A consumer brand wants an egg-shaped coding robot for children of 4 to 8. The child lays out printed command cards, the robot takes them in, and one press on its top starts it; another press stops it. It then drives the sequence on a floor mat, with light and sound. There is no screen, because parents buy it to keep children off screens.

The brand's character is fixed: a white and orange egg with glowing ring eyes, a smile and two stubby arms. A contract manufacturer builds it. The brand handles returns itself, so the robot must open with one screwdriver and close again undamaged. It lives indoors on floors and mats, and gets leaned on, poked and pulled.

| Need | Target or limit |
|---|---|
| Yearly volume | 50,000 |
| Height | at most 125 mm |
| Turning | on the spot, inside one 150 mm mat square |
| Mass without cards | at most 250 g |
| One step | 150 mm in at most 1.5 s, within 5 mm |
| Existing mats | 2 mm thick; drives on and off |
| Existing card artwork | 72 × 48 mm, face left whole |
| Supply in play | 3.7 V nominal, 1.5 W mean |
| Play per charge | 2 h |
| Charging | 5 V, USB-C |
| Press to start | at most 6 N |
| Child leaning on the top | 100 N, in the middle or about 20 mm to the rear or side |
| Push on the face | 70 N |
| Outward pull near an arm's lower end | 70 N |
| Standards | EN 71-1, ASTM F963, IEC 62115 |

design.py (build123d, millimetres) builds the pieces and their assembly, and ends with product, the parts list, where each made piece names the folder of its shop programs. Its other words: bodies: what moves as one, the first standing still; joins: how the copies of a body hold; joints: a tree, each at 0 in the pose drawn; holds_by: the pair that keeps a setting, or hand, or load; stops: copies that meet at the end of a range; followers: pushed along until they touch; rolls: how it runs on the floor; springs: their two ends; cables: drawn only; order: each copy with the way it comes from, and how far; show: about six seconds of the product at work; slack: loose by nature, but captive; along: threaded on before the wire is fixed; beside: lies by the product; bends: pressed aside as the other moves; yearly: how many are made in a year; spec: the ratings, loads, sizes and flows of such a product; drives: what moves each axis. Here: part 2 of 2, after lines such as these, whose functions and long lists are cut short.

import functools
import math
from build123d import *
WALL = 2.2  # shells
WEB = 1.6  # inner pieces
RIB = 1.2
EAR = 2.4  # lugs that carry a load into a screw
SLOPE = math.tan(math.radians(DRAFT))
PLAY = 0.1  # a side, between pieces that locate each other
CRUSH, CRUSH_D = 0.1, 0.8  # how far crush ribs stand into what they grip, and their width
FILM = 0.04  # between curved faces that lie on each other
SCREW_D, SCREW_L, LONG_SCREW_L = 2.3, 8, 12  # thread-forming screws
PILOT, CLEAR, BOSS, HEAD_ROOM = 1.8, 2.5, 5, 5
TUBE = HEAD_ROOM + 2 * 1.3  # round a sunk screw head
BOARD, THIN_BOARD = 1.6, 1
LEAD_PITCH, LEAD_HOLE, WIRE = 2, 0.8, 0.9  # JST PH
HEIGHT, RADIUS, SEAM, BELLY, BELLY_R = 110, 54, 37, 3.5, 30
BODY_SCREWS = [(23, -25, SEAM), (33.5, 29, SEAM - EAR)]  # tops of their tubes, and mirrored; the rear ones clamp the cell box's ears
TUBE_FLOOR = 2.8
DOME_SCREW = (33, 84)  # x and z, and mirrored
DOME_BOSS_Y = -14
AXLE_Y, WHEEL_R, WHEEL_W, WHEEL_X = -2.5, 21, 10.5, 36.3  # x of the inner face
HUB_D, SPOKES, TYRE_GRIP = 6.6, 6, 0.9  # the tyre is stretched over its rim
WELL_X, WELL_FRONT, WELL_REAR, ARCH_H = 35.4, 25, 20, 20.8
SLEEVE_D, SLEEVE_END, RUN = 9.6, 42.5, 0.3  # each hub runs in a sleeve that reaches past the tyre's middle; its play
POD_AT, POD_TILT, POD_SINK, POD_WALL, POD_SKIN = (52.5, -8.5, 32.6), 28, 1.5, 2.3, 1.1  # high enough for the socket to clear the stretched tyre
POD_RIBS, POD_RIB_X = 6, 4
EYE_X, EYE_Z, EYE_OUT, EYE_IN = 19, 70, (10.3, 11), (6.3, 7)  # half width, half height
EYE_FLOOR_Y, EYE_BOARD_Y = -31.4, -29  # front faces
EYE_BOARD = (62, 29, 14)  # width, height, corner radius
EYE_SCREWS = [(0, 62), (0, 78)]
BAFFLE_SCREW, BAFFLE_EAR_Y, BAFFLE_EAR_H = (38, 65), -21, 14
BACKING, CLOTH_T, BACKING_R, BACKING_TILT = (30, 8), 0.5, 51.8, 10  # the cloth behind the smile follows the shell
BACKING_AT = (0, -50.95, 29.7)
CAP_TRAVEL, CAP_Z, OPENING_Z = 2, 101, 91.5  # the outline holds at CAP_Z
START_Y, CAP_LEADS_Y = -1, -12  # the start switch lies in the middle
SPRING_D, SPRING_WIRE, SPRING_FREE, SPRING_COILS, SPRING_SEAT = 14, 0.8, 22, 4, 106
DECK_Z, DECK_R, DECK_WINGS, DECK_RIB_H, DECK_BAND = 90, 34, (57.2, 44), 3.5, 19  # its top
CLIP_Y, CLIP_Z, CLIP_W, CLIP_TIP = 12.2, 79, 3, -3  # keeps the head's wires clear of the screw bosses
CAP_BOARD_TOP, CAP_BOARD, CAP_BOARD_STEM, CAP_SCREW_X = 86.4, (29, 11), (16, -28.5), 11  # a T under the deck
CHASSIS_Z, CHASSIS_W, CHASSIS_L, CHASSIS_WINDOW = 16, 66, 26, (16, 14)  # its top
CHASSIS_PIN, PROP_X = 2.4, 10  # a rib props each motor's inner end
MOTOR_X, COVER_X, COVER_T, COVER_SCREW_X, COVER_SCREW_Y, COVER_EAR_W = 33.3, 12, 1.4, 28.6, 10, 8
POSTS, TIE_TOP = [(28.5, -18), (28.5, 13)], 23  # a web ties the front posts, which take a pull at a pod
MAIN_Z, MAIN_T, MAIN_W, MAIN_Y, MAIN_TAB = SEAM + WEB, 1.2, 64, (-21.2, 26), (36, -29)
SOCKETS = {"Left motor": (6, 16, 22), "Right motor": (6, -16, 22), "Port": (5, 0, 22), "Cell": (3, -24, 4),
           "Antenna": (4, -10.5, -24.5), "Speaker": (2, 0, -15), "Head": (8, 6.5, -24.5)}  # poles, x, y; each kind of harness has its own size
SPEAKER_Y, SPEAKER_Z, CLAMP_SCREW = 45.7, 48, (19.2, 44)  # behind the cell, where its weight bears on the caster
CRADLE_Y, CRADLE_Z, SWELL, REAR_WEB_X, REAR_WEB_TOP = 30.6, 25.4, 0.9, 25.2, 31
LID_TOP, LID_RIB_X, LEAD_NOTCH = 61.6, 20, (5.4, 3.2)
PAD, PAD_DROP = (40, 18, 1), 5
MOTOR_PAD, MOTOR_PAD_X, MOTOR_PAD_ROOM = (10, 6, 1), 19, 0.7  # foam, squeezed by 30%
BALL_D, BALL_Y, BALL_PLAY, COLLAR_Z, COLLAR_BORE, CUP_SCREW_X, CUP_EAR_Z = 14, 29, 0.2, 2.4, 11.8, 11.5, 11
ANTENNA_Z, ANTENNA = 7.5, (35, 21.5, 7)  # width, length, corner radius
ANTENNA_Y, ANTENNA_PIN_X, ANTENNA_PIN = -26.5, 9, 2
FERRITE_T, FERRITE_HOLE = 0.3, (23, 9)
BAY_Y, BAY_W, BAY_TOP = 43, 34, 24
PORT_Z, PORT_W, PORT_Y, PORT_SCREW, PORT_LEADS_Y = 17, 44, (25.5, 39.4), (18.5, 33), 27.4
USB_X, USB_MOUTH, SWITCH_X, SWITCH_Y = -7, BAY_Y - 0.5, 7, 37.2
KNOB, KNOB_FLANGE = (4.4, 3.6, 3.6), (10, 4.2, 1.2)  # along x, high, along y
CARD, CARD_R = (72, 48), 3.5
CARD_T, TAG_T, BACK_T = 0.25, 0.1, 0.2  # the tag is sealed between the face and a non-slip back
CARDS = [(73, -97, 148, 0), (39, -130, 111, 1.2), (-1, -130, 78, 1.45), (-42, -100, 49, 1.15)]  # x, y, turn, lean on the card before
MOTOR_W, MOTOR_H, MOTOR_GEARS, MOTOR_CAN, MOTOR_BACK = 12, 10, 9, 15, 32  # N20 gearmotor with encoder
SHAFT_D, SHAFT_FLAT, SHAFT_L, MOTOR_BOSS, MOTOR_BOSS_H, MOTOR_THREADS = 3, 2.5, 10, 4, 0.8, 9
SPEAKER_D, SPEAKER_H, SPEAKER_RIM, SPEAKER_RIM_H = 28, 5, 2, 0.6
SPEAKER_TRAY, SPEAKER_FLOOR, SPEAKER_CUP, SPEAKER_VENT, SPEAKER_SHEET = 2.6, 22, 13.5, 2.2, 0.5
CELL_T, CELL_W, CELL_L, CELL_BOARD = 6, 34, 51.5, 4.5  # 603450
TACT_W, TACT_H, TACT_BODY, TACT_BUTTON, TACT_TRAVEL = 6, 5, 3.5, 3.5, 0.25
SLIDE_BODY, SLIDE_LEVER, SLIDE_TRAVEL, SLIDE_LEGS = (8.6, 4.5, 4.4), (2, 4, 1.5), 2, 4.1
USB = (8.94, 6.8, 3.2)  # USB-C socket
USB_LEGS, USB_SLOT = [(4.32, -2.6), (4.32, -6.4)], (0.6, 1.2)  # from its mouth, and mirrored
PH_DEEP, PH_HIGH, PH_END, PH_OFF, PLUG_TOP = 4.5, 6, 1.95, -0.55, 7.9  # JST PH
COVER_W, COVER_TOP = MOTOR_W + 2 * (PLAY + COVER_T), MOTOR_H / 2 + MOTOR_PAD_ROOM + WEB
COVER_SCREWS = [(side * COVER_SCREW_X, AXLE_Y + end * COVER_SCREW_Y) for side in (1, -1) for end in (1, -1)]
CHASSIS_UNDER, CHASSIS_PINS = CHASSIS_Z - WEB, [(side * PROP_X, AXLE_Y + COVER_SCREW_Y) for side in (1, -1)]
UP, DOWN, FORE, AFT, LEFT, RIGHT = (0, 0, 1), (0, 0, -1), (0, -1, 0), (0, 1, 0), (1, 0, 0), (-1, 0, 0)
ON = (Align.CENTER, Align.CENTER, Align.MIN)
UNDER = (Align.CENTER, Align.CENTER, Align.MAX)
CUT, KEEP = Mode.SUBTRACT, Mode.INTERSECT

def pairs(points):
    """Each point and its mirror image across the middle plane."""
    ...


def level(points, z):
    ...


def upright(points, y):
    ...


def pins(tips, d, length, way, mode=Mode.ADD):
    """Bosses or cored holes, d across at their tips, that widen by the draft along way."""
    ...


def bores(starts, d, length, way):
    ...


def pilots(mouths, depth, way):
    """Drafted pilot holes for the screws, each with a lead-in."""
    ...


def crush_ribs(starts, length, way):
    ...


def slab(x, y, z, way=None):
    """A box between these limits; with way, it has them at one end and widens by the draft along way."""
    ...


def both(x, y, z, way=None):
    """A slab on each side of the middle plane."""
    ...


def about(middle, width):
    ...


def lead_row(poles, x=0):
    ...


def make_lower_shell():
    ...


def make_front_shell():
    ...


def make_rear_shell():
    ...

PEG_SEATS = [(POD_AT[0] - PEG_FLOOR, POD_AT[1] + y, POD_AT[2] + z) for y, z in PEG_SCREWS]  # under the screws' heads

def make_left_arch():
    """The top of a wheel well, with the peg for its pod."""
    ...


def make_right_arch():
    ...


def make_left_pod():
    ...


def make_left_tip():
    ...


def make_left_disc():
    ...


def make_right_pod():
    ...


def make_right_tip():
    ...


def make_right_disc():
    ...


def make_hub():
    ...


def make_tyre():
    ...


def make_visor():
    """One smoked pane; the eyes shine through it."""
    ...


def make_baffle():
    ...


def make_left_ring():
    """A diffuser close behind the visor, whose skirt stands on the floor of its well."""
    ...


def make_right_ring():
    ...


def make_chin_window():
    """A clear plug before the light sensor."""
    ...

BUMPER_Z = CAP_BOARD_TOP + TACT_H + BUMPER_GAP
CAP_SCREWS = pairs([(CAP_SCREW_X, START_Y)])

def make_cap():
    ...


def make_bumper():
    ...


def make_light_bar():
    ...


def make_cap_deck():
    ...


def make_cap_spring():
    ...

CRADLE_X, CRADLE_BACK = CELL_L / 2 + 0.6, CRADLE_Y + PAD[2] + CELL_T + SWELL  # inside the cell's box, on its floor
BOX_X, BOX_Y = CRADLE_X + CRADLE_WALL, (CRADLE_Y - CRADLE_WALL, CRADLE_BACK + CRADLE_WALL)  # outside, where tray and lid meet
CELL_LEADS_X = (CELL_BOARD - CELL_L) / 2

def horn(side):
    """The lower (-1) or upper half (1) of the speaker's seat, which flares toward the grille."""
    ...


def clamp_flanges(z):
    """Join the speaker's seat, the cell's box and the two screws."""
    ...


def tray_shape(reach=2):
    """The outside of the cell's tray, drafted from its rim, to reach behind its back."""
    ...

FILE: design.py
@functools.cache
def make_chassis():
    wall_y, gearbox_back, floor = MOTOR_W / 2, MOTOR_X - MOTOR_GEARS, CRADLE_Z - WEB
    (clamp_x, clamp_y), (ear_x, ear_y, ear_z) = CLAMP_SCREW, BODY_SCREWS[1]
    with BuildPart() as keys:  # for the left gearmotor
        add([slab((gearbox_back - WEB, gearbox_back - PLAY), (AXLE_Y + s * (wall_y - RIB), AXLE_Y + s * wall_y), (CHASSIS_Z, CHASSIS_Z + 1.4)) for s in (1, -1)])
        add(slab((gearbox_back + 1 + PLAY, gearbox_back + 2.5), (AXLE_Y + 0.5, AXLE_Y + 3.5), (CHASSIS_Z, CHASSIS_Z + 0.8)))  # between the gearbox's plates
    with BuildPart() as tray:  # the lower half of the cell's box, with the speaker's seat behind it
        add(tray_shape())
        add(slab(about(0, 2 * BOX_X), (BOX_Y[0] - 2, CRADLE_BACK + WEB), (floor, SPEAKER_Z), UP), mode=KEEP)
        with BuildSketch(Plane.XY.offset(ear_z)):  # ears, clamped by the body's rear screws
            Polygon((CRADLE_X, BOX_Y[0] + PLAY), (ear_x, ear_y), (ear_x + 2, ear_y + 2.5), (BOX_X, CRADLE_BACK), (CRADLE_X, CRADLE_BACK), align=None)
            with Locations((ear_x, ear_y)):
                Circle(TUBE / 2)
            mirror(about=Plane.YZ)
        extrude(amount=EAR)
        add([horn(-1), clamp_flanges(SPEAKER_Z - WEB)])
        add(both(about(clamp_x, RIB), (CRADLE_BACK, clamp_y), (SPEAKER_Z - SCREW_L + 0.5, SPEAKER_Z), UP))
        pins(level(pairs([CLAMP_SCREW]), SPEAKER_Z - SCREW_L - 0.4), BOSS - 0.3, SCREW_L, UP)
        add(slab(about(0, 2 * CRADLE_X), (CRADLE_Y, CRADLE_BACK), (CRADLE_Z, SPEAKER_Z), UP), mode=CUT)
        pilots(level(pairs([CLAMP_SCREW]), SPEAKER_Z), SCREW_L - 0.8, DOWN)
        bores(pairs(BODY_SCREWS[1:]), CLEAR, EAR, UP)
    with BuildPart() as chassis:
        with BuildSketch(Plane.XY.offset(CHASSIS_UNDER)):
            with Locations((0, AXLE_Y)):
                Rectangle(CHASSIS_W, CHASSIS_L)
                RectangleRounded(*CHASSIS_WINDOW, 3, mode=CUT)
            with Locations(*pairs([(POSTS[0][0], AXLE_Y)])):
                SlotCenterToCenter(POSTS[1][1] - POSTS[0][1], BOSS + 2.4, rotation=90)
        extrude(amount=WEB)
        add([keys.part, keys.part.rotate(Axis((0, AXLE_Y, 0), UP), 180), tray.part])
        pins(level(pairs(POSTS), SEAM), BOSS, SEAM - CHASSIS_Z, DOWN)
        add(slab(about(0, 2 * POSTS[0][0]), about(POSTS[0][1], RIB), (CHASSIS_UNDER, TIE_TOP), DOWN))
        add(both((REAR_WEB_X, REAR_WEB_X + WEB), (POSTS[1][1], BOX_Y[0] + 0.2), (CHASSIS_UNDER, REAR_WEB_TOP), DOWN))
        pilots(level(pairs(POSTS), SEAM), SCREW_L, DOWN)
        pins(level(pairs(POSTS), SEAM - SCREW_L - RIB), 2.6, SEAM - SCREW_L, DOWN, CUT)
        bores(level(COVER_SCREWS, CHASSIS_UNDER), CLEAR, WEB, UP)
        bores(level(CHASSIS_PINS, CHASSIS_UNDER), CHASSIS_PIN + 2 * PLAY + FILM, WEB, UP)
    return chassis.part


def make_motor_cover():
    """Built about the gearbox's face; x is outward. The motor yields on its foam pad, so a load on the wheel goes into the sleeve."""
    start, face, end, low = COVER_X - MOTOR_X, WELL_X - MOTOR_X, SLEEVE_END - MOTOR_X, -MOTOR_H / 2
    ear_x, reach = COVER_SCREW_X - MOTOR_X, COVER_SCREW_Y + BOSS / 2
    with BuildPart() as cover:
        add(slab((start, face), about(0, COVER_W), (low, COVER_TOP), DOWN))
        fillet(cover.edges().filter_by(Axis.X).group_by(Axis.Z)[-1], 1)
        with BuildSketch(Plane.XY.offset(low)):
            with Locations((ear_x, 0)):
                RectangleRounded(COVER_EAR_W, 2 * reach, BOSS / 2)
        extrude(amount=EAR)
        add(slab((start - 1, PLAY), about(0, COVER_W - 2 * COVER_T), (low, COVER_TOP - WEB), DOWN), mode=CUT)
        pins([(end, 0, 0)], SLEEVE_D, end - face, RIGHT)
        pins([(0, 0, 0)], HUB_D + RUN - 2 * (WHEEL_X - MOTOR_X) * SLOPE, end + 1, LEFT, CUT)
        chamfer(cover.faces().sort_by(Axis.X)[-1].inner_wires()[0].edges(), 0.3)
        bores([(ear_x, side * COVER_SCREW_Y, low) for side in (1, -1)], CLEAR, EAR, UP)
    return cover.part


@functools.cache
def make_speaker_clamp():
    """The upper half of the speaker's seat, and the lid of the cell's box."""
    lean = (LID_TOP - SPEAKER_Z) * SLOPE
    with BuildPart() as clamp:
        add(slab(about(0, 2 * (BOX_X - lean)), (BOX_Y[0] + lean, BOX_Y[1] - lean), (SPEAKER_Z, LID_TOP), DOWN))
        fillet(clamp.edges().group_by(Axis.Z)[-1], WEB)
        add([horn(1), clamp_flanges(SPEAKER_Z)])
        inset = lean + WEB
        add(slab(about(0, 2 * (BOX_X - inset)), (BOX_Y[0] + inset, BOX_Y[1] - inset), (SPEAKER_Z, LID_TOP - WEB), DOWN), mode=CUT)
        add(slab(about(CELL_LEADS_X, LEAD_NOTCH[0]), about(BOX_Y[0], 2 * WALL), (SPEAKER_Z, SPEAKER_Z + LEAD_NOTCH[1]), DOWN), mode=CUT)
        bores(level(pairs([CLAMP_SCREW]), SPEAKER_Z), CLEAR, WEB, UP)
    return clamp.part


def make_speaker_cloth():
    """As it lies behind the smile; built about the middle of its glued face."""
    arc, axis = math.degrees(BACKING[0] / BACKING_R), Axis((0, 0, BACKING_R), AFT)
    with BuildSketch(Plane.YZ) as section:
        Rectangle(BACKING[1], CLOTH_T, align=(Align.CENTER, Align.MIN))
    with BuildPart() as cloth:
        revolve(section.sketch.rotate(axis, -arc / 2), axis, arc)
    return cloth.part


def foam_pad(length, width, thickness):
    with BuildPart() as pad:
        with BuildSketch():
            RectangleRounded(length, width, 2)
        extrude(amount=thickness)
    return pad.part


def make_cell_pad():
    return foam_pad(*PAD)


def make_motor_pad():
    return foam_pad(*MOTOR_PAD)


def make_caster_cup():
    """Built about the ball's centre; the ball runs on the crown of its hollow."""
    r, ear = BALL_D / 2 + BALL_PLAY, CUP_EAR_Z - BALL_D / 2
    with BuildPart() as cup:
        with BuildSketch(Plane.XZ):
            Polygon((0, 0), (r + RIB, 0), (r + RIB + PLAY, ear + EAR / 2), (r / 2, r + WEB), (0, r + WEB), align=None)
        revolve(axis=Axis.Z)
        with BuildSketch(Plane.XY.offset(ear)):
            SlotCenterToCenter(2 * CUP_SCREW_X, BOSS + 2)
        extrude(amount=EAR)
        with Locations((0, 0, -BALL_PLAY)):
            Sphere(r, mode=CUT)
        bores(level(pairs([(CUP_SCREW_X, 0)]), ear), CLEAR, EAR, UP)
    return cup.part


def make_slider():
    """The power switch's knob, built about the lever's root; y is outward."""
    start = 0.3
    with BuildPart() as slider:
        add(slab(about(0, KNOB_FLANGE[0]), (start, start + KNOB_FLANGE[2]), about(0, KNOB_FLANGE[1])))
        add(slab(about(0, KNOB[0] - 0.1), (start + KNOB_FLANGE[2], start + KNOB_FLANGE[2] + KNOB[2]), about(0, KNOB[1] - 0.1), FORE))
        chamfer(slider.faces().sort_by(Axis.Y)[-1].edges(), 0.4)
        add(slab(about(0, SLIDE_LEVER[0]), (0, SLIDE_LEVER[1]), about(0, SLIDE_LEVER[2])), mode=CUT)
        crush_ribs([(0, start + 0.4, side * (SLIDE_LEVER[2] / 2 + CRUSH_D / 2 - CRUSH)) for side in (1, -1)], SLIDE_LEVER[1] - start - 0.4, AFT)
    return slider.part


# ================================================================ Boards, bare, undersides at z = 0
def board(outline, screws=(), leads=(), holes=()):
    """holes: (x, y, d) of any others."""
    with BuildPart() as plate:
        extrude(outline[0], amount=outline[1])
        for x, y, d in [(*p, CLEAR) for p in screws] + [(*p, LEAD_HOLE) for p in leads] + list(holes):
            with Locations((x, y)):
                Hole(d / 2, 2 * BOARD)
    return plate.part


def make_main_board():
    with BuildSketch() as outline:
        with Locations((0, sum(MAIN_Y) / 2)):
            Rectangle(MAIN_W, MAIN_Y[1] - MAIN_Y[0])
        with Locations((0, MAIN_TAB[1] / 2)):
            Rectangle(MAIN_TAB[0], -MAIN_TAB[1])
        fillet(outline.vertices(), 3)
    return board((outline.sketch, MAIN_T), pairs(POSTS), [(px, y) for poles, x, y in SOCKETS.values() for px in lead_row(poles, x)])


HEAD_POLES = lead_row(*SOCKETS["Head"][:2])  # the cap's four leads, then the eyes'
CAP_LEADS = [(x, CAP_LEADS_Y) for x in HEAD_POLES[:4]]
EYE_LEADS = [(x, EYE_Z + EYE_BOARD[1] / 2 - 1.8) for x in HEAD_POLES[4:]]
PORT_LEADS = [(x, PORT_LEADS_Y) for x in lead_row(SOCKETS["Port"][0])]


def make_eye_board():
    """Its y is the height above the eyes' centres."""
    with BuildSketch() as outline:
        RectangleRounded(*EYE_BOARD)
    return board((outline.sketch, THIN_BOARD), [(x, z - EYE_Z) for x, z in EYE_SCREWS], [(x, z - EYE_Z) for x, z in EYE_LEADS])


def make_cap_board():
    with BuildSketch() as outline:
        with Locations((0, START_Y)):
            Rectangle(*CAP_BOARD)
            Rectangle(CAP_BOARD_STEM[0], START_Y - CAP_BOARD_STEM[1], align=(Align.CENTER, Align.MAX))
        fillet(outline.vertices(), 2)
    return board((outline.sketch, BOARD), CAP_SCREWS, CAP_LEADS)


SWITCH_HOLES = [(SWITCH_X + x, SWITCH_Y, 0.9) for x in lead_row(3)] + [(SWITCH_X + side * SLIDE_LEGS, SWITCH_Y, 1.5) for side in (1, -1)]


def make_port_board():
    with BuildSketch() as outline:
        with Locations((0, sum(PORT_Y) / 2)):
            Rectangle(PORT_W, PORT_Y[1] - PORT_Y[0])
        with Locations((USB_X, PORT_Y[1])):  # tongue under the socket
            Rectangle(USB[0] + 4, 2 * (BAY_Y - WEB - 2 * PLAY - PORT_Y[1]))
        fillet(outline.vertices().filter_by(lambda v: abs(v.X) < PORT_W / 2 - 1), 0.8)
        fillet(outline.vertices().filter_by(lambda v: abs(v.X) > PORT_W / 2 - 1), 3)
        with Locations(*[(USB_X + x, USB_MOUTH + y) for x, y in pairs(USB_LEGS)]):
            SlotOverall(USB_SLOT[1], USB_SLOT[0], rotation=90, mode=CUT)
    return board((outline.sketch, BOARD), pairs([PORT_SCREW]), PORT_LEADS, SWITCH_HOLES)


def make_antenna_board():
    with BuildSketch() as outline:
        RectangleRounded(*ANTENNA)
    return board((outline.sketch, THIN_BOARD), (), [(x, 0) for x in lead_row(4)], [(x, 0, ANTENNA_PIN + 0.2) for x in (ANTENNA_PIN_X, -ANTENNA_PIN_X)])


# ================================================================ Cards; their print is left off
def ply(thickness):
    with BuildPart() as sheet:
        with BuildSketch():
            RectangleRounded(*CARD, CARD_R)
        extrude(amount=thickness)
    return sheet.part


def make_card():
    return ply(CARD_T)


def make_card_back():
    return ply(BACK_T)


# ================================================================ Bought parts
def make_card_tag():
    return ply(TAG_T)


def make_ferrite():
    with BuildPart() as sheet:
        with BuildSketch():
            RectangleRounded(*ANTENNA)
            RectangleRounded(*FERRITE_HOLE, 2, mode=CUT)
            with Locations((0, -ANTENNA[1] / 2)):  # clears the light sensor
                Rectangle(5, ANTENNA[1], mode=CUT)
        extrude(amount=FERRITE_T)
    return sheet.part


def make_screw(length=SCREW_L):
    with BuildPart() as screw:
        with BuildSketch(Plane.XZ):
            with BuildLine():
                Polyline((0, -length), (0.25, -length), (SCREW_D / 2, 1.84 - length), (SCREW_D / 2, 0), (2.2, 0), (2.2, 1.1), (1.45, 1.9), (0, 1.9), close=True)
            make_face()
        revolve(axis=Axis.Z)
        with Locations((0, 0, 1.9)):  # cross recess
            Box(2.2, 0.5, 1, align=UNDER, mode=CUT)
            Box(0.5, 2.2, 1, align=UNDER, mode=CUT)
    return screw.part


def make_long_screw():
    return make_screw(LONG_SCREW_L)


def make_ball():
    with BuildPart() as ball:
        Sphere(BALL_D / 2)
    return ball.part


def make_gearmotor():
    end = -MOTOR_GEARS - MOTOR_CAN
    with BuildPart() as motor:
        Box(MOTOR_W, MOTOR_H, 1.5, align=UNDER)  # front plate
        with Locations((0, 0, -MOTOR_GEARS + 1)):
            Box(MOTOR_W, MOTOR_H, 1, align=UNDER)
        with Locations((MOTOR_W / 2 - 1.1, 1.1 - MOTOR_H / 2, -0.5), (1.1 - MOTOR_W / 2, MOTOR_H / 2 - 1.1, -0.5)):
            Cylinder(1, MOTOR_GEARS - 1, align=UNDER)  # posts between the plates
        with Locations((-1.8, -1.8, 0.8 - MOTOR_GEARS)):
            Cylinder(2.9, 3.2, align=ON)  # a middle gear
        Cylinder(MOTOR_BOSS / 2, MOTOR_BOSS_H, align=ON)  # outer bush
        Cylinder(SHAFT_D / 2 + 0.03, 4, mode=CUT)
        with Locations((-MOTOR_THREADS / 2, 0, 0), (MOTOR_THREADS / 2, 0, 0)):
            Cylinder(0.8, 4, mode=CUT)
        with BuildSketch(Plane.XY.offset(-MOTOR_GEARS)):
            Circle(MOTOR_W / 2)
            Rectangle(MOTOR_W + 1, MOTOR_H, mode=KEEP)
        extrude(amount=-MOTOR_CAN)
        with Locations((0, 0, end)):
            Cylinder(2.5, 1, align=UNDER)  # rear bearing
        with Locations((-4, 0, end), (4, 0, end)):
            Box(0.4, 1.8, 3, align=UNDER)  # terminals
        with Locations((0, 0, end - 2)):
            Box(MOTOR_W, MOTOR_H, 1, align=UNDER)  # encoder board
            Cylinder(0.5, 4, align=UNDER)
        with Locations((0, 0, -MOTOR_BACK)):
            Cylinder(3.8, 3, align=ON)  # magnet on the rear shaft
    return motor.part


def make_gearmotor_shaft():
    with BuildPart() as shaft:
        with Locations((0, 0, -4.5)):
            Cylinder(SHAFT_D / 2, SHAFT_L + 4.5, align=ON)
        with Locations((0, SHAFT_FLAT - SHAFT_D / 2, MOTOR_BOSS_H + 0.2)):
            Box(SHAFT_D, SHAFT_D, SHAFT_L, align=(Align.CENTER, Align.MIN, Align.MIN), mode=CUT)
        with BuildSketch(Plane.XY.offset(-4.5)):
            Circle(3.3)
            with PolarLocations(3.5, 22):
                Rectangle(0.9, 0.5)  # teeth of the last gear
        extrude(amount=2.8)
    return shaft.part


SPEAKER_TAG_R = (SPEAKER_FLOOR + SPEAKER_CUP) / 4


def make_speaker_basket():
    a, b, g, t = SPEAKER_D / 2 - SPEAKER_RIM - 0.8, SPEAKER_FLOOR / 2, -SPEAKER_RIM_H, SPEAKER_SHEET
    with BuildPart() as basket:
        with BuildSketch(Plane.XZ):
            with BuildLine():
                Polyline((0, -SPEAKER_TRAY), (b, -SPEAKER_TRAY), (a, g), (SPEAKER_D / 2, g), (SPEAKER_D / 2, g - t), (a + t, g - t),
                         (b + 0.4, -SPEAKER_TRAY - t), (0, -SPEAKER_TRAY - t), close=True)
            make_face()
        revolve(axis=Axis.Z)
        with PolarLocations(SPEAKER_TAG_R, 6):
            Cylinder(SPEAKER_VENT / 2, 100, mode=CUT)
        with Locations((0, 0, -SPEAKER_H)):
            Cylinder(SPEAKER_CUP / 2, SPEAKER_H - SPEAKER_TRAY, align=ON)  # the magnet in its cup
        fillet(basket.edges().group_by(Axis.Z)[0], 0.5)
    return basket.part


def make_speaker_cone():
    a, g, c = SPEAKER_D / 2 - SPEAKER_RIM, -SPEAKER_RIM_H, SPEAKER_CUP * 0.36
    roll, low = 0.07 * SPEAKER_D, -SPEAKER_TRAY + 0.6
    with BuildPart() as cone:
        with BuildSketch(Plane.XZ):
            with BuildLine():
                for up in (0, 0.25):
                    Line((a - 0.02, g + up), (a - 0.8, g + up))
                    ThreePointArc((a - 0.8, g + up), (a - 0.8 - roll / 2, g + up + 0.1 * roll), (a - 0.8 - roll, g + up))
                    Line((a - 0.8 - roll, g + up), (c, low + up))
                    ThreePointArc((c, low + up), (c / 2, low + up + 0.19 * c), (0, low + up + 0.25 * c))
                Line((a - 0.02, g), (a - 0.02, g + 0.25))
                Line((0, low + 0.25 * c), (0, low + 0.25 * c + 0.25))
            make_face()
        revolve(axis=Axis.Z)
    return cone.part


def make_speaker_gasket():
    with BuildPart() as gasket:
        Cylinder(SPEAKER_D / 2, SPEAKER_RIM_H, align=UNDER)
        Cylinder(SPEAKER_D / 2 - SPEAKER_RIM, SPEAKER_RIM_H, align=UNDER, mode=CUT)
    return gasket.part


def make_speaker_terminals():
    with BuildPart() as terminals:
        with Locations((0, -SPEAKER_TAG_R, -SPEAKER_TRAY - SPEAKER_SHEET)):
            Box(5, 3.6, 0.6, align=UNDER)
            with Locations((-1.35, 0, -0.6), (1.35, 0, -0.6)):
                Cylinder(1, 0.2, align=UNDER)  # solder
    return terminals.part


def make_cell():
    with BuildPart() as cell:
        with Locations((-CELL_BOARD / 2, 0)):
            Box(CELL_L - CELL_BOARD, CELL_W, CELL_T, align=ON)
        fillet(cell.edges().filter_by(Axis.X), 0.3 * CELL_T)
        fillet(cell.faces().sort_by(Axis.X)[0].edges(), 0.12 * CELL_T)
    return cell.part


def make_cell_protection():
    with BuildPart() as taped:
        with Locations(((CELL_L - CELL_BOARD) / 2, 0, 0.5)):
            Box(CELL_BOARD, CELL_W - 4, CELL_T - 1, align=ON)
    return taped.part


def make_start_switch():
    side = TACT_W / 2
    leg = [(side - 0.3, 1), (side - 0.3, 1.3), (side + 0.7, 1.3), (side + 0.7, 0.3), (side + 1.5, 0.3), (side + 1.5, 0), (side + 0.4, 0), (side + 0.4, 1)]
    with BuildPart() as body:
        Box(TACT_W, TACT_W, TACT_BODY - 0.4, align=ON)
        with Locations((0, 0, TACT_BODY)):
            Box(TACT_W - 0.3, TACT_W - 0.3, 0.4, align=UNDER)  # steel cover
            Cylinder(TACT_BUTTON / 2 + 0.1, 2.6, mode=CUT)
        for y in (-2.25, 2.25):
            with BuildSketch(Plane.XZ.offset(y)):
                Polygon(*leg, align=None)
                mirror(about=Plane.YZ)
            extrude(amount=0.35, both=True)
    return body.part


def make_start_button():
    with BuildPart() as button:
        with Locations((0, 0, TACT_H)):
            Cylinder(TACT_BUTTON / 2, TACT_H - TACT_BODY + 0.8, align=UNDER)
        chamfer(button.faces().sort_by(Axis.Z)[-1].edges(), 0.15)
    return button.part


def make_power_switch():
    """The lever points to +y."""
    with BuildPart() as body:
        Box(*SLIDE_BODY, align=ON)
        with Locations((0, SLIDE_BODY[1] / 2, SLIDE_BODY[2] / 2)):
            Box(SLIDE_LEVER[0] + SLIDE_TRAVEL + 0.2, 2, SLIDE_LEVER[2] + 0.2, mode=CUT)
        with Locations(*[(x, 0) for x in lead_row(3)]):
            Box(0.6, 0.4, 3, align=UNDER)
        with Locations((SLIDE_LEGS, 0), (-SLIDE_LEGS, 0)):
            Box(0.3, 1.1, 3, align=UNDER)
    return body.part


def make_power_lever():
    """Built about its root."""
    with BuildPart() as lever:
        add(slab(about(0, SLIDE_LEVER[0]), (-0.95, SLIDE_LEVER[1]), about(0, SLIDE_LEVER[2])))
    return lever.part


def make_usb_socket():
    """USB-C, its mouth at y = 0."""
    with BuildPart() as socket:
        with BuildSketch(Plane.XZ):
            with Locations((0, USB[2] / 2)):
                SlotOverall(USB[0], USB[2])
        extrude(amount=USB[1])
        with BuildSketch(Plane.XZ):
            with Locations((0, USB[2] / 2)):
                SlotOverall(8.34, 2.56)
        extrude(amount=6.2, mode=CUT)
        add(slab(about(0, 6.7), (-6.3, -1.6), about(USB[2] / 2, 0.7)))  # tongue
        add(slab(about(0, USB[0]), (-USB[1], -2), (0, 0.3)))  # solder tabs
        add([slab(about(x, 0.3), about(y, 0.8), (-1, 0.3)) for x, y in pairs(USB_LEGS)])
    return socket.part


@functools.cache
def make_socket(poles):
    """JST PH header, built about its row of pins."""
    wide = (poles - 1) * LEAD_PITCH + 2 * PH_END
    with BuildPart() as socket:
        add(slab(about(0, wide), about(PH_OFF, PH_DEEP), (0, PH_HIGH)))
        add(slab(about(0, wide - 1.2), about(PH_OFF, PH_DEEP - 1.2), (1.5, PH_HIGH)), mode=CUT)
        add(slab(about(0, wide - 4.4), (0, PH_DEEP), (2.5, PH_HIGH)), mode=CUT)  # keyway
        with Locations(*[(x, 0) for x in lead_row(poles)]):
            Box(0.5, 0.5, 3.2, align=UNDER)
    return socket.part


@functools.cache
def make_plug(poles):
    wide = (poles - 1) * LEAD_PITCH + 2 * PH_END
    with BuildPart() as plug:
        add(slab(about(0, wide - 1.2), about(PH_OFF, PH_DEEP - 1.2 + FILM), (1.5, PH_HIGH)))
        add(slab(about(0, wide - 4.6), (0, PH_OFF + PH_DEEP / 2), (2.7, PH_HIGH)))  # key
        add(slab(about(0, wide), about(PH_OFF, PH_DEEP), (PH_HIGH, PLUG_TOP)))
    return plug.part


# ================================================================ Where things sit
def facing(at, way, x_dir=None):
    return Location(Plane(at, x_dir=x_dir, z_dir=way))


def card_place(x, y, turn, lean):
    """A card lies on one long edge, and leans with the other on the card before."""
    return Pos(x, y) * Rot(0, 0, turn) * Pos(0, CARD[1] / 2) * Rot(-lean, 0, 0) * Pos(0, -CARD[1] / 2)


MOTORS = [facing((side * MOTOR_X, AXLE_Y, WHEEL_R), (side, 0, 0), (0, side, 0)) for side in (1, -1)]
WHEELS = [place * Pos(0, 0, WHEEL_X - MOTOR_X) for place in MOTORS]
SIDES, PODS = [("Left", 1), ("Right", -1)], pairs([POD_AT])
MAIN_TOP, PORT_TOP, CAP_BOARD_Z, EYE_BOARD_BACK = MAIN_Z + MAIN_T, PORT_Z + BOARD, CAP_BOARD_TOP - BOARD, EYE_BOARD_Y + THIN_BOARD
SPEAKER_PLACE = facing((0, SPEAKER_Y, SPEAKER_Z), AFT, LEFT)
BACKING_PLACE = Pos(BACKING_AT) * Rot(BACKING_TILT - 90, 0, 0)
CELL_Z = CRADLE_Z + CELL_W / 2 + PLAY
PAD_PLACE = facing((0, CRADLE_Y - (CELL_Z - CRADLE_Z) * SLOPE, CELL_Z), (0, 1, SLOPE), RIGHT)
LEVER_AT = (SWITCH_X - SLIDE_TRAVEL / 2, SWITCH_Y + SLIDE_BODY[1] / 2, PORT_TOP + SLIDE_BODY[2] / 2)
BALL_AT = (0, BALL_Y, BALL_D / 2)
SCREWS = {
    "clamp": [(p, UP) for p in level(pairs([CLAMP_SCREW]), SPEAKER_Z + WEB)],
    **{f"{hand} pod": [((side * x, y, z), (-side, 0, 0)) for x, y, z in PEG_SEATS] for hand, side in SIDES},
    "main": [(p, UP) for p in level(pairs(POSTS), MAIN_TOP)],
    "dome": [(p, AFT) for p in upright(pairs([DOME_SCREW]), DOME_BOSS_Y + WEB)],
    "cup": [(p, UP) for p in level(pairs([(CUP_SCREW_X, BALL_Y)]), CUP_EAR_Z + EAR)],
    "port": [(p, UP) for p in level(pairs([PORT_SCREW]), PORT_TOP)],
    "eyes": [(p, AFT) for p in upright(EYE_SCREWS, EYE_BOARD_BACK)],
    "baffle": [(p, AFT) for p in upright(pairs([BAFFLE_SCREW]), BAFFLE_EAR_Y + EAR)],
    "cap": [(p, DOWN) for p in level(CAP_SCREWS, CAP_BOARD_Z)],
}
LONG_SCREWS = {
    "cover": [(p, UP) for p in level(COVER_SCREWS, CHASSIS_Z + EAR)],  # through the chassis into the lower shell
    "body": [((x, y, z - TUBE_FLOOR), DOWN) for x, y, z in pairs(BODY_SCREWS)],
}


def socket_places(poles):
    return [Pos(x, y, MAIN_TOP) for n, x, y in SOCKETS.values() if n == poles]


if __name__ == "__main__":
    motor, shaft, hub, tyre, cover = make_gearmotor(), make_gearmotor_shaft(), make_hub(), make_tyre(), make_motor_cover()
    motor_pad, screw, long_screw = make_motor_pad(), make_screw(), make_long_screw()
    card, card_back, tag = make_card(), make_card_back(), make_card_tag()
    assembly = Compound(children=[
        Location() * make_lower_shell(),  # Lower shell-1
        Location() * make_front_shell(),  # Front shell-1
        Location() * make_rear_shell(),  # Rear shell-1
        Location() * make_left_arch(),  # Left wheel arch-1
        Location() * make_right_arch(),  # Right wheel arch-1
        Pos(PODS[0]) * make_left_pod(),  # Left pod-1
        Pos(PODS[0]) * make_left_tip(),  # Left pod tip-1
        Pos(PODS[0]) * make_left_disc(),  # Left pod disc-1
        Pos(PODS[1]) * make_right_pod(),  # Right pod-1
        Pos(PODS[1]) * make_right_tip(),  # Right pod tip-1
        Pos(PODS[1]) * make_right_disc(),  # Right pod disc-1
        *[place * hub for place in WHEELS],  # Hub
        *[place * tyre for place in WHEELS],  # Tyre
        *[place * motor for place in MOTORS],  # Gearmotor
        *[place * shaft for place in MOTORS],  # Gearmotor shaft
        Location() * make_chassis(),  # Chassis-1
        *[Location((side * MOTOR_X, AXLE_Y, WHEEL_R), (0, 0, 90 - 90 * side)) * cover for side in (1, -1)],  # Motor cover
        *[Pos(side * MOTOR_PAD_X, AXLE_Y, WHEEL_R + MOTOR_H / 2) * motor_pad for side in (1, -1)],  # Motor pad
        Location() * make_visor(),  # Visor-1
        Location() * make_baffle(),  # Eye baffle-1
        Location() * make_left_ring(),  # Left eye ring-1
        Location() * make_right_ring(),  # Right eye ring-1
        facing((0, EYE_BOARD_BACK, EYE_Z), FORE, LEFT) * make_eye_board(),  # Eye board-1
        Location() * make_chin_window(),  # Chin window-1
        Location() * make_cap(),  # Cap-1
        Location() * make_light_bar(),  # Light bar-1
        Pos(0, START_Y, BUMPER_Z) * make_bumper(),  # Cap bumper-1
        Location() * make_cap_deck(),  # Cap deck-1
        Pos(0, START_Y, DECK_Z) * make_cap_spring(),  # Cap spring-1
        Pos(0, 0, CAP_BOARD_Z) * make_cap_board(),  # Cap board-1
        Pos(0, START_Y, CAP_BOARD_TOP) * make_start_switch(),  # Start switch-1
        Pos(0, START_Y, CAP_BOARD_TOP) * make_start_button(),  # Start switch button-1
        Pos(0, 0, MAIN_Z) * make_main_board(),  # Main board-1
        *[place * make_socket(6) for place in socket_places(6)],  # Motor socket
        *[place * make_socket(4) for place in socket_places(4)],  # Signal socket
        *[place * make_socket(3) for place in socket_places(3)],  # Cell socket
        *[place * make_socket(2) for place in socket_places(2)],  # Speaker socket
        *[place * make_socket(5) for place in socket_places(5)],  # Port socket
        *[place * make_socket(8) for place in socket_places(8)],  # Head socket
        *[place * make_plug(6) for place in socket_places(6)],  # Motor plug
        *[place * make_plug(4) for place in socket_places(4)],  # Signal plug
        *[place * make_plug(3) for place in socket_places(3)],  # Cell plug
        *[place * make_plug(2) for place in socket_places(2)],  # Speaker plug

        *[place * make_plug(5) for place in socket_places(5)],  # Port plug
        *[place * make_plug(8) for place in socket_places(8)],  # Head plug
        Pos(0, 0, PORT_Z) * make_port_board(),  # Port board-1
        Pos(USB_X, USB_MOUTH, PORT_TOP) * make_usb_socket(),  # USB socket-1
        Pos(SWITCH_X, SWITCH_Y, PORT_TOP) * make_power_switch(),  # Power switch-1
        Pos(LEVER_AT) * make_power_lever(),  # Power switch lever-1
        Pos(LEVER_AT) * make_slider(),  # Switch slider-1
        Pos(0, ANTENNA_Y, ANTENNA_Z) * make_antenna_board(),  # Antenna board-1
        Pos(0, ANTENNA_Y, ANTENNA_Z + THIN_BOARD) * make_ferrite(),  # Ferrite sheet-1
        PAD_PLACE * Pos(0, -PAD_DROP) * make_cell_pad(),  # Cell pad-1
        PAD_PLACE * Pos(0, 0, PAD[2]) * make_cell(),  # Cell-1
        PAD_PLACE * Pos(0, 0, PAD[2]) * make_cell_protection(),  # Cell protection-1
        SPEAKER_PLACE * make_speaker_basket(),  # Speaker-1
        SPEAKER_PLACE * make_speaker_cone(),  # Speaker cone-1
        SPEAKER_PLACE * make_speaker_gasket(),  # Speaker gasket-1
        SPEAKER_PLACE * make_speaker_terminals(),  # Speaker terminals-1
        BACKING_PLACE * make_speaker_cloth(),  # Smile backing-1
        Location() * make_speaker_clamp(),  # Speaker clamp-1
        Pos(BALL_AT) * make_ball(),  # Caster ball-1
        Pos(BALL_AT) * make_caster_cup(),  # Caster cup-1
        *[facing(at, way) * screw for group in SCREWS.values() for at, way in group],  # Screw
        *[facing(at, way) * long_screw for group in LONG_SCREWS.values() for at, way in group],  # Long screw
        *[card_place(*c) * Pos(0, 0, BACK_T + TAG_T) * card for c in CARDS],  # Card
        *[card_place(*c) * card_back for c in CARDS],  # Card back
        *[card_place(*c) * Pos(0, 0, BACK_T) * tag for c in CARDS],  # Card tag
    ])


# ================================================================ The product
def copies(name, count):
    return [f"{name}-{k + 1}" for k in range(count)]


def screws(key):
    name, groups = ("Screw", SCREWS) if key in SCREWS else ("Long screw", LONG_SCREWS)
    owners = [owner for owner, group in groups.items() for _ in group]
    return [f"{name}-{k + 1}" for k, owner in enumerate(owners) if owner == key]


def put(names, way=UP, travel=30):
    return {"put": [names] if isinstance(names, str) else names, "from": way, "travel": travel}


def group(name, first, *steps):
    return {"group": name, "steps": [{"put": [first] if isinstance(first, str) else first}, *steps]}


def made(folder, material, finish, **more):
    return {"folder": folder, "material": material, "finish": finish, **more}


def bought(name, material, finish, grams, **more):
    return {"bought": name, "material": material, "finish": finish, "grams": grams, **more}


def harness(socket, starts, way, via, colours, first=0):
    """One wire from each start to its pole of the plug; via: y, z and heading in that pole's plane."""
    poles, x, y = SOCKETS[socket]
    return [{"d": WIRE, "finish": f"{colour} plastic",
             "through": [["body", start, way], *[["body", (px, vy, vz), heading] for vy, vz, heading in via], ["body", (px, y, MAIN_TOP + PLUG_TOP), DOWN]]}
            for start, px, colour in zip(starts, lead_row(poles, x)[first:], colours)]


WHITE, ORANGE, BLACK = "#f4f3f1 plastic", "#f2560c plastic", "#0c0c0e plastic"
GEARMOTOR = "micro metal gear motor N20, 6 V, 200 rpm, encoder"
LOUDSPEAKER = "small loudspeaker 28 x 5, 8 ohm, 0.5 W"
POUCH = "lithium polymer pouch cell 603450, 3.7 V, 1200 mAh, with protection board and thermistor"
TACTILE = "tactile switch 6 x 6 x 5, surface mount, 1.6 N"
SLIDE = "miniature slide switch SK-12D07, right angle, 0.3 A"
PLUG_KINDS = {"Motor": 6, "Signal": 4, "Cell": 3, "Speaker": 2, "Port": 5, "Head": 8}
SOCKET_COPIES = [c for kind, poles in PLUG_KINDS.items() for c in copies(f"{kind} socket", len(socket_places(poles)))]
PLUG_COPIES = [c.replace("socket", "plug") for c in SOCKET_COPIES]
ARC_Z = MAIN_TOP + PLUG_TOP + 1  # where the wires turn down into their plugs
OVER_REAR = [(PORT_LEADS_Y, MAIN_TOP, UP), (PORT_LEADS_Y, ARC_Z, UP), (PORT_LEADS_Y - 2.9, ARC_Z + 3, FORE)]
SLACK = [(-3, CLIP_Z + 1, AFT), (30, CLIP_Z + 1, AFT), (36, 74, DOWN), (30, 68, FORE), (-9, 60, FORE)]  # through the clip, and long enough to set the head aside
ENCODER_X = MOTOR_X - MOTOR_GEARS - MOTOR_CAN - 2.5

product = {
    "name": "Egg-shaped coding robot",
    "yearly": 50000,
    "pieces": {
        "Lower shell": made("lower_shell", "ABS", WHITE),
        "Front shell": made("front_shell", "ABS", WHITE),
        "Rear shell": made("rear_shell", "ABS", WHITE),
        **{f"{hand} {name}": made(f"{hand.lower()}_{folder}", material, finish) for hand, _ in SIDES for name, folder, material, finish in (
            ("wheel arch", "arch", "ABS", WHITE), ("pod", "pod", "ABS", ORANGE), ("pod tip", "tip", "ABS", WHITE),
            ("pod disc", "disc", "ABS", WHITE), ("eye ring", "ring", "PC", "#38c8ff plastic"))},
        "Hub": made("hub", "ABS", "#e9e4dc plastic"),
        "Tyre": made("tyre", "TPE", "black rubber"),
        "Chassis": made("chassis", "ABS", BLACK),
        "Motor cover": made("motor_cover", "acetal (POM)", WHITE),
        "Motor pad": made("motor_pad", "foam", "grey foam"),
        "Speaker clamp": made("speaker_clamp", "ABS", BLACK),
        "Visor": made("visor", "PC", "#14171e clear plastic"),
        "Eye baffle": made("baffle", "ABS", BLACK),
        "Chin window": made("chin_window", "PC", "clear"),
        "Cap": made("cap", "ABS", ORANGE),
        "Light bar": made("light_bar", "PC", "#dfe3f2 plastic"),
        "Cap bumper": made("bumper", "rubber", "grey rubber"),
        "Cap deck": made("cap_deck", "ABS", BLACK),
        "Cap spring": made("cap_spring", "stainless steel 304", "steel"),
        "Switch slider": made("slider", "ABS", ORANGE),
        "Caster cup": made("caster_cup", "acetal (POM)", WHITE),
        "Smile backing": made("speaker_cloth", "fabric", "black fabric"),
        "Cell pad": made("cell_pad", "foam", "grey foam"),
        "Card": made("card", "card", "#fafaf8 plastic"),
        "Card back": made("card_back", "rubber", "#f0f0ec rubber"),
        **{f"{name} board": made(f"{name.lower()}_board", "FR4", "green") for name in ("Main", "Eye", "Cap", "Port", "Antenna")},
        "Gearmotor": bought(GEARMOTOR, "steel", "zinc steel", 10.5),
        "Gearmotor shaft": bought(GEARMOTOR, "steel", "steel", 1.5),
        "Speaker": bought(LOUDSPEAKER, "zinc steel", "zinc steel", 5.2),
        "Speaker cone": bought(LOUDSPEAKER, "polyester film", "black", 0.16, flexible=True),
        "Speaker gasket": bought(LOUDSPEAKER, "grey board", "grey", 0.08),
        "Speaker terminals": bought(LOUDSPEAKER, "epoxy board with solder pads", "green", 0.03),
        "Cell": bought(POUCH, "foil pouch, lithium polymer", "silver foil", 20.5),
        "Cell protection": bought(POUCH, "circuit board under polyimide tape", "yellow tape", 1),
        "Start switch": bought(TACTILE, "pa6", "black plastic", 0.25),
        "Start switch button": bought(TACTILE, "pom", "grey plastic", 0.03),
        "Power switch": bought(SLIDE, "zinc steel", "zinc steel", 0.37),
        "Power switch lever": bought(SLIDE, "pom", "black plastic", 0.04),
        "USB socket": bought("USB-C receptacle, 6 pins, 5 V 3 A", "stainless steel", "steel", 0.6),
        **{f"{kind} socket": bought(f"JST PH header, {poles} pins, 2 A", "pa6", "#f0ead8 plastic", 0.08 * poles) for kind, poles in PLUG_KINDS.items()},
        **{f"{kind} plug": bought(f"JST PH plug, {poles} crimp contacts, 2 A", "pa6", "white plastic", 0.06 * poles) for kind, poles in PLUG_KINDS.items()},
        "Ferrite sheet": bought("self-adhesive ferrite sheet for 13.56 MHz, 0.3 thick, cut to size", "ferrite", "dark grey", 0.5),
        "Card tag": bought("NFC inlay NTAG213 on PET film, 0.1 thick, cut to size", "PET", "#fafaf8 plastic", 0.5),
        "Caster ball": bought(f"polyamide ball, {BALL_D} mm", "pa6", "white plastic", 1.6),
        "Screw": {"bought": f"TAPPING {SCREW_D}x{SCREW_L}"},
        "Long screw": {"bought": f"TAPPING {SCREW_D}x{LONG_SCREW_L}"},
    },
    "bodies": {
        "body": ["Lower shell-1"],
        "left wheel": ["Gearmotor shaft-1", "Hub-1", "Tyre-1"],
        "right wheel": ["Gearmotor shaft-2", "Hub-2", "Tyre-2"],
        "caster": ["Caster ball-1"],
        "cap": ["Cap-1", "Light bar-1", "Cap bumper-1"],
        "start button": ["Start switch button-1"],
        "slider": ["Power switch lever-1", "Switch slider-1"],
    },
    "joins": [
        *[[f"{hand} eye ring-1", "Eye baffle-1", "glue"] for hand, _ in SIDES],
        *[[f"Hub-{k}", f"Gearmotor shaft-{k}", "press"] for k in (1, 2)],  # on the flat and three crush ribs
        *[[f"Hub-{k}", f"Tyre-{k}", "press"] for k in (1, 2)],  # stretched over the rim's bead
        *[[f"{hand} pod {part}-1", f"{hand} pod-1", "glue"] for hand, _ in SIDES for part in ("tip", "disc")],
        ["Cap-1", "Cap deck-1", "snap"], ["Smile backing-1", "Lower shell-1", "glue"],
        *[[f"Motor pad-{k}", f"Gearmotor-{k}", "glue"] for k in (1, 2)],
        *[[socket, "Main board-1", "solder"] for socket in SOCKET_COPIES],
        *[[plug, socket, "press"] for plug, socket in zip(PLUG_COPIES, SOCKET_COPIES)],  # friction latches, which a hand undoes
        *[[f"Card tag-{k}", f"{other}-{k}", "glue"] for k in range(1, len(CARDS) + 1) for other in ("Card", "Card back")],
        ["Light bar-1", "Cap-1", "glue"], ["Cap bumper-1", "Cap-1", "glue"], ["Chin window-1", "Lower shell-1", "glue"],
        ["Antenna board-1", "Lower shell-1", "glue"], ["Ferrite sheet-1", "Antenna board-1", "glue"],
        ["Cell pad-1", "Chassis-1", "glue"], ["Cell-1", "Cell pad-1", "glue"],  # double-sided foam tape, which peels off
        ["Cell protection-1", "Cell-1", "glue"],  # sold welded to the cell's tabs and taped
        ["Start switch-1", "Cap board-1", "solder"], ["Power switch-1", "Port board-1", "solder"], ["USB socket-1", "Port board-1", "solder"],
        ["Switch slider-1", "Power switch lever-1", "press"],
    ],
    "joints": [
        *[{"name": f"{hand.lower()} wheel", "type": "hinge", "on": "body", "moves": f"{hand.lower()} wheel", "at": (side * MOTOR_X, AXLE_Y, WHEEL_R), "axis": LEFT} for hand, side in SIDES],
        {"name": "caster", "type": "ball", "on": "body", "moves": "caster", "at": BALL_AT, "axis": UP, "slack": True},
        {"name": "cap", "type": "slide", "on": "body", "moves": "cap", "at": (0, START_Y, CAP_Z), "axis": DOWN, "range": [0, CAP_TRAVEL]},
        {"name": "start button", "type": "slide", "on": "body", "moves": "start button", "at": (0, START_Y, CAP_BOARD_TOP + TACT_H), "axis": DOWN, "range": [0, TACT_TRAVEL]},
        {"name": "power", "type": "slide", "on": "body", "moves": "slider", "at": LEVER_AT, "axis": LEFT, "range": [0, SLIDE_TRAVEL], "holds_by": ["Power switch lever-1", "Power switch-1"]},
    ],
    "stops": [{"joint": "cap", "at": 0, "between": ["Cap-1", "Front shell-1"]}, {"joint": "cap", "at": CAP_TRAVEL, "between": ["Cap-1", "Cap deck-1"]}],
    "followers": [{"joint": "start button", "between": ["Start switch button-1", "Cap bumper-1"], "toward": -1}],
    "bends": [["Cap bumper-1", "Start switch button-1"]],
    "springs": [{"copy": "Cap spring-1", "from": ["body", (0, START_Y, DECK_Z)], "to": ["cap", (0, START_Y, SPRING_SEAT)]}],
    # On one cell the 6 V gearmotor runs free at 120 rpm and stalls at 37 mN m; 410 degrees a second are 150 mm a second.
    # The controller ramps each start and stop at 0.8 m/s2; the caster would lift at 1.1.
    "drives": [{"joint": f"{hand.lower()} wheel", "by": [f"Gearmotor-{k}", f"Gearmotor shaft-{k}"], "rated": 0.015, "peak": 0.037, "speed": 410} for k, (hand, _) in enumerate(SIDES, 1)],
    "rolls": {"along": FORE, "wheels": [["left wheel", "Tyre-1"], ["right wheel", "Tyre-2"]]},
    "beside": [c for name in ("Card", "Card back", "Card tag") for c in copies(name, len(CARDS))],
    # Supply rails
    #   VBUS  5 V, 0.5 A      USB-C socket > port harness > TP4056 charger, 0.28 A, which watches the cell's thermistor and lights a red or a green lamp;
    #                         VBUS also holds the load switch off, so that the charge can end
    #   VBAT  3.7 V, 1 A      protected cell > cell harness > 1.1 A resettable fuse > load switch, which the power slider turns on through the port harness
    #   VSYS  3.7 V, 1 A      load switch > motor bridges, amplifier, eye LEDs, regulator
    #   3V3   3.3 V, 0.15 A   regulator > controller, reader, sound memory, encoders, light sensor
    # Loads and inputs, all on JST PH plugs (2 A) and 26 AWG wire
    #   left, right motor     0.25 A each at stall, a bridge of four 4 A MOSFETs each, held by shorting; motor harnesses, poles 1 and 6
    #   left, right encoder   two Hall channels each, to the controller's timers; motor harnesses, poles 2 to 5
    #   start and stop        the cap's switch, to the controller, which turns both bridges off; head harness, poles 1 to 4, with the bar's LEDs
    #   power slider          cuts VSYS and so both drives
    #   eyes                  2 x 8 LEDs, a transistor each side; head harness, poles 5 to 8
    #   antenna, chin sensor  reader's two outputs and an analogue input; antenna harness
    #   speaker               PAM8302A amplifier; speaker harness
    "cables": [  # a dab of glue relieves each lead where it is soldered
        *[wire for hand, side in SIDES for wire in harness(f"{hand} motor", [(side * ENCODER_X, AXLE_Y - side * 0.8 * y, WHEEL_R + MOTOR_H / 2) for y in lead_row(6)], UP,
                                                           [(PORT_LEADS_Y - 9, MAIN_Z - 4.5, AFT), *OVER_REAR], ("red", "black", "yellow", "green", "blue", "white"))],
        *harness("Port", level(PORT_LEADS, PORT_TOP), UP, OVER_REAR, ("red", "black", "yellow", "blue", "green")),
        *harness("Cell", [(CELL_LEADS_X + 0.7 * x, CRADLE_Y + PAD[2] + 0.2, SPEAKER_Z + LEAD_NOTCH[1] / 2) for x in lead_row(3)], FORE,
                 [(25, SPEAKER_Z + 2, FORE), (11, ARC_Z + 4.5, FORE)], ("red", "black", "yellow")),
        *harness("Antenna", [(x, ANTENNA_Y, ANTENNA_Z + THIN_BOARD) for x in lead_row(4)], UP, [(-31.5, 30, UP), (-31.5, ARC_Z - 1, UP), (-28, ARC_Z + 2.5, AFT)], ("white", "yellow", "black", "blue")),
        *harness("Speaker", [(x, SPEAKER_Y - SPEAKER_TRAY - 1.4, SPEAKER_Z + SPEAKER_TAG_R) for x in (-1.35, 1.35)], UP,
                 [(BOX_Y[1] + 1.3, LID_TOP - 1.5, UP), (BOX_Y[1] - 2.5, LID_TOP + 2, FORE), (BOX_Y[0] + 1, LID_TOP + 2, FORE), (14, 55.5, FORE), (-7, 55, FORE)], ("red", "black")),
        *harness("Head", level(CAP_LEADS, CAP_BOARD_Z), DOWN, SLACK, ("red", "black", "yellow", "white")),
        *harness("Head", upright(EYE_LEADS, EYE_BOARD_BACK), AFT, SLACK, ("red", "black", "blue", "green"), first=len(CAP_LEADS)),
    ],
    "order": [
        {"put": ["Lower shell-1"]},
        put("Caster ball-1"), put("Caster cup-1"), put(screws("cup")),
        put("Chin window-1", AFT, 10), put("Smile backing-1", AFT, 10),
        group("antenna", "Antenna board-1", put("Ferrite sheet-1")), put("@antenna", UP, 40),
        group("port", "Port board-1", put("USB socket-1"), put(["Power switch-1", "Power switch lever-1"]), put("Switch slider-1", AFT, 10)),
        {"put": ["@port"], "path": [(0, -4, 0), (0, 0, 30)]}, put(screws("port")),
        group("battery", "Cell pad-1", put(["Cell-1", "Cell protection-1"], AFT, 10)),
        group("frame", "Chassis-1", {"put": ["@battery"], "path": [(0, 0.6, 0), (0, 0, 40)]},
              put(["Speaker-1", "Speaker cone-1", "Speaker gasket-1", "Speaker terminals-1"]), put("Speaker clamp-1"), put(screws("clamp"))),
        put("@frame", UP, 50),
        *[step for k, (hand, side) in enumerate(SIDES, 1) for step in (  # the wheels are pressed on while the shafts can be backed up
            group(f"{hand} wheel", f"Hub-{k}", put(f"Tyre-{k}", (side, 0, 0), 15)),
            group(f"{hand} motor", [f"Gearmotor-{k}", f"Gearmotor shaft-{k}"], put(f"Motor pad-{k}"), put(f"Motor cover-{k}", (side, 0, 0), 40), put(f"@{hand} wheel", (side, 0, 0))),
            put(f"@{hand} motor", UP, 60))],
        put(screws("cover"), UP, 50),
        *[step for hand, side in SIDES for step in (
            group(f"{hand} arm", f"{hand} pod-1", put(f"{hand} pod tip-1", (side, 0, 0)), put(f"{hand} pod disc-1", (side, 0, 0)),
                  put(f"{hand} wheel arch-1", (-side, 0, 0)), put(screws(f"{hand} pod"), (-side, 0, 0))),
            put(f"@{hand} arm", UP, 50))],
        group("main", "Main board-1", put(SOCKET_COPIES)), put("@main"), put(screws("main")), put([plug for plug in PLUG_COPIES if plug != "Head plug-1"]),
        group("eyes", "Eye baffle-1", put(["Left eye ring-1", "Right eye ring-1"], FORE), put("Eye board-1", AFT), put(screws("eyes"), AFT)),
        group("switch", "Cap board-1", put(["Start switch-1", "Start switch button-1"])),
        group("button", "Cap-1", *[put(name, DOWN) for name in ("Light bar-1", "Cap bumper-1", "Cap spring-1", "Cap deck-1", "@switch", screws("cap"))]),  # the cap lies on its crown
        group("head", "Front shell-1", put("Visor-1", AFT, 60), put("@eyes", AFT, 60), put(screws("baffle"), AFT), put("@button", AFT, 50), put("Rear shell-1", AFT, 50), put(screws("dome"), AFT, 50)),
        put("Head plug-1"), put("@head", UP, 40), put(screws("body"), DOWN, 45),
        *[step for k in range(1, len(CARDS) + 1) for step in (group(f"card {k}", f"Card-{k}", put(f"Card tag-{k}", DOWN, 10), put(f"Card back-{k}", DOWN, 10)), put(f"@card {k}"))],
    ],
    "show": [
        {"move": {"power": SLIDE_TRAVEL}, "seconds": 0.3}, {"move": {"cap": CAP_TRAVEL}, "seconds": 0.3}, {"light": True, "move": {"cap": 0}, "seconds": 0.3},
        {"move": {"roll": -150}, "seconds": 1.6}, {"move": {"roll": 0}, "seconds": 1.6},
        *[{"move": {"roll": way}, "seconds": 0.45} for way in (-30, 0, -30, 0)],
    ],
    "spec": {"grams": 250, "size": [None, None, HEIGHT], "volts": 3.7, "watts": 1.5, "run_hours": 2,
             "loads": [  # a child leans on the cap's middle, rear or side, pushes the visor in, and pulls at a pod
                       *[{"on": "Cap-1", "newtons": 100, "way": DOWN, "at": at} for at in ((0, START_Y, HEIGHT), (0, 21, 105), (18, START_Y, 106.5))],
                       {"on": "Visor-1", "newtons": 70, "way": AFT, "at": (0, -50, EYE_Z)},
                       {"on": "Left pod-1", "newtons": 70, "way": LEFT, "at": (POD_AT[0] + POD_RIB_X, POD_AT[1], POD_AT[2] - 20)}]},
}
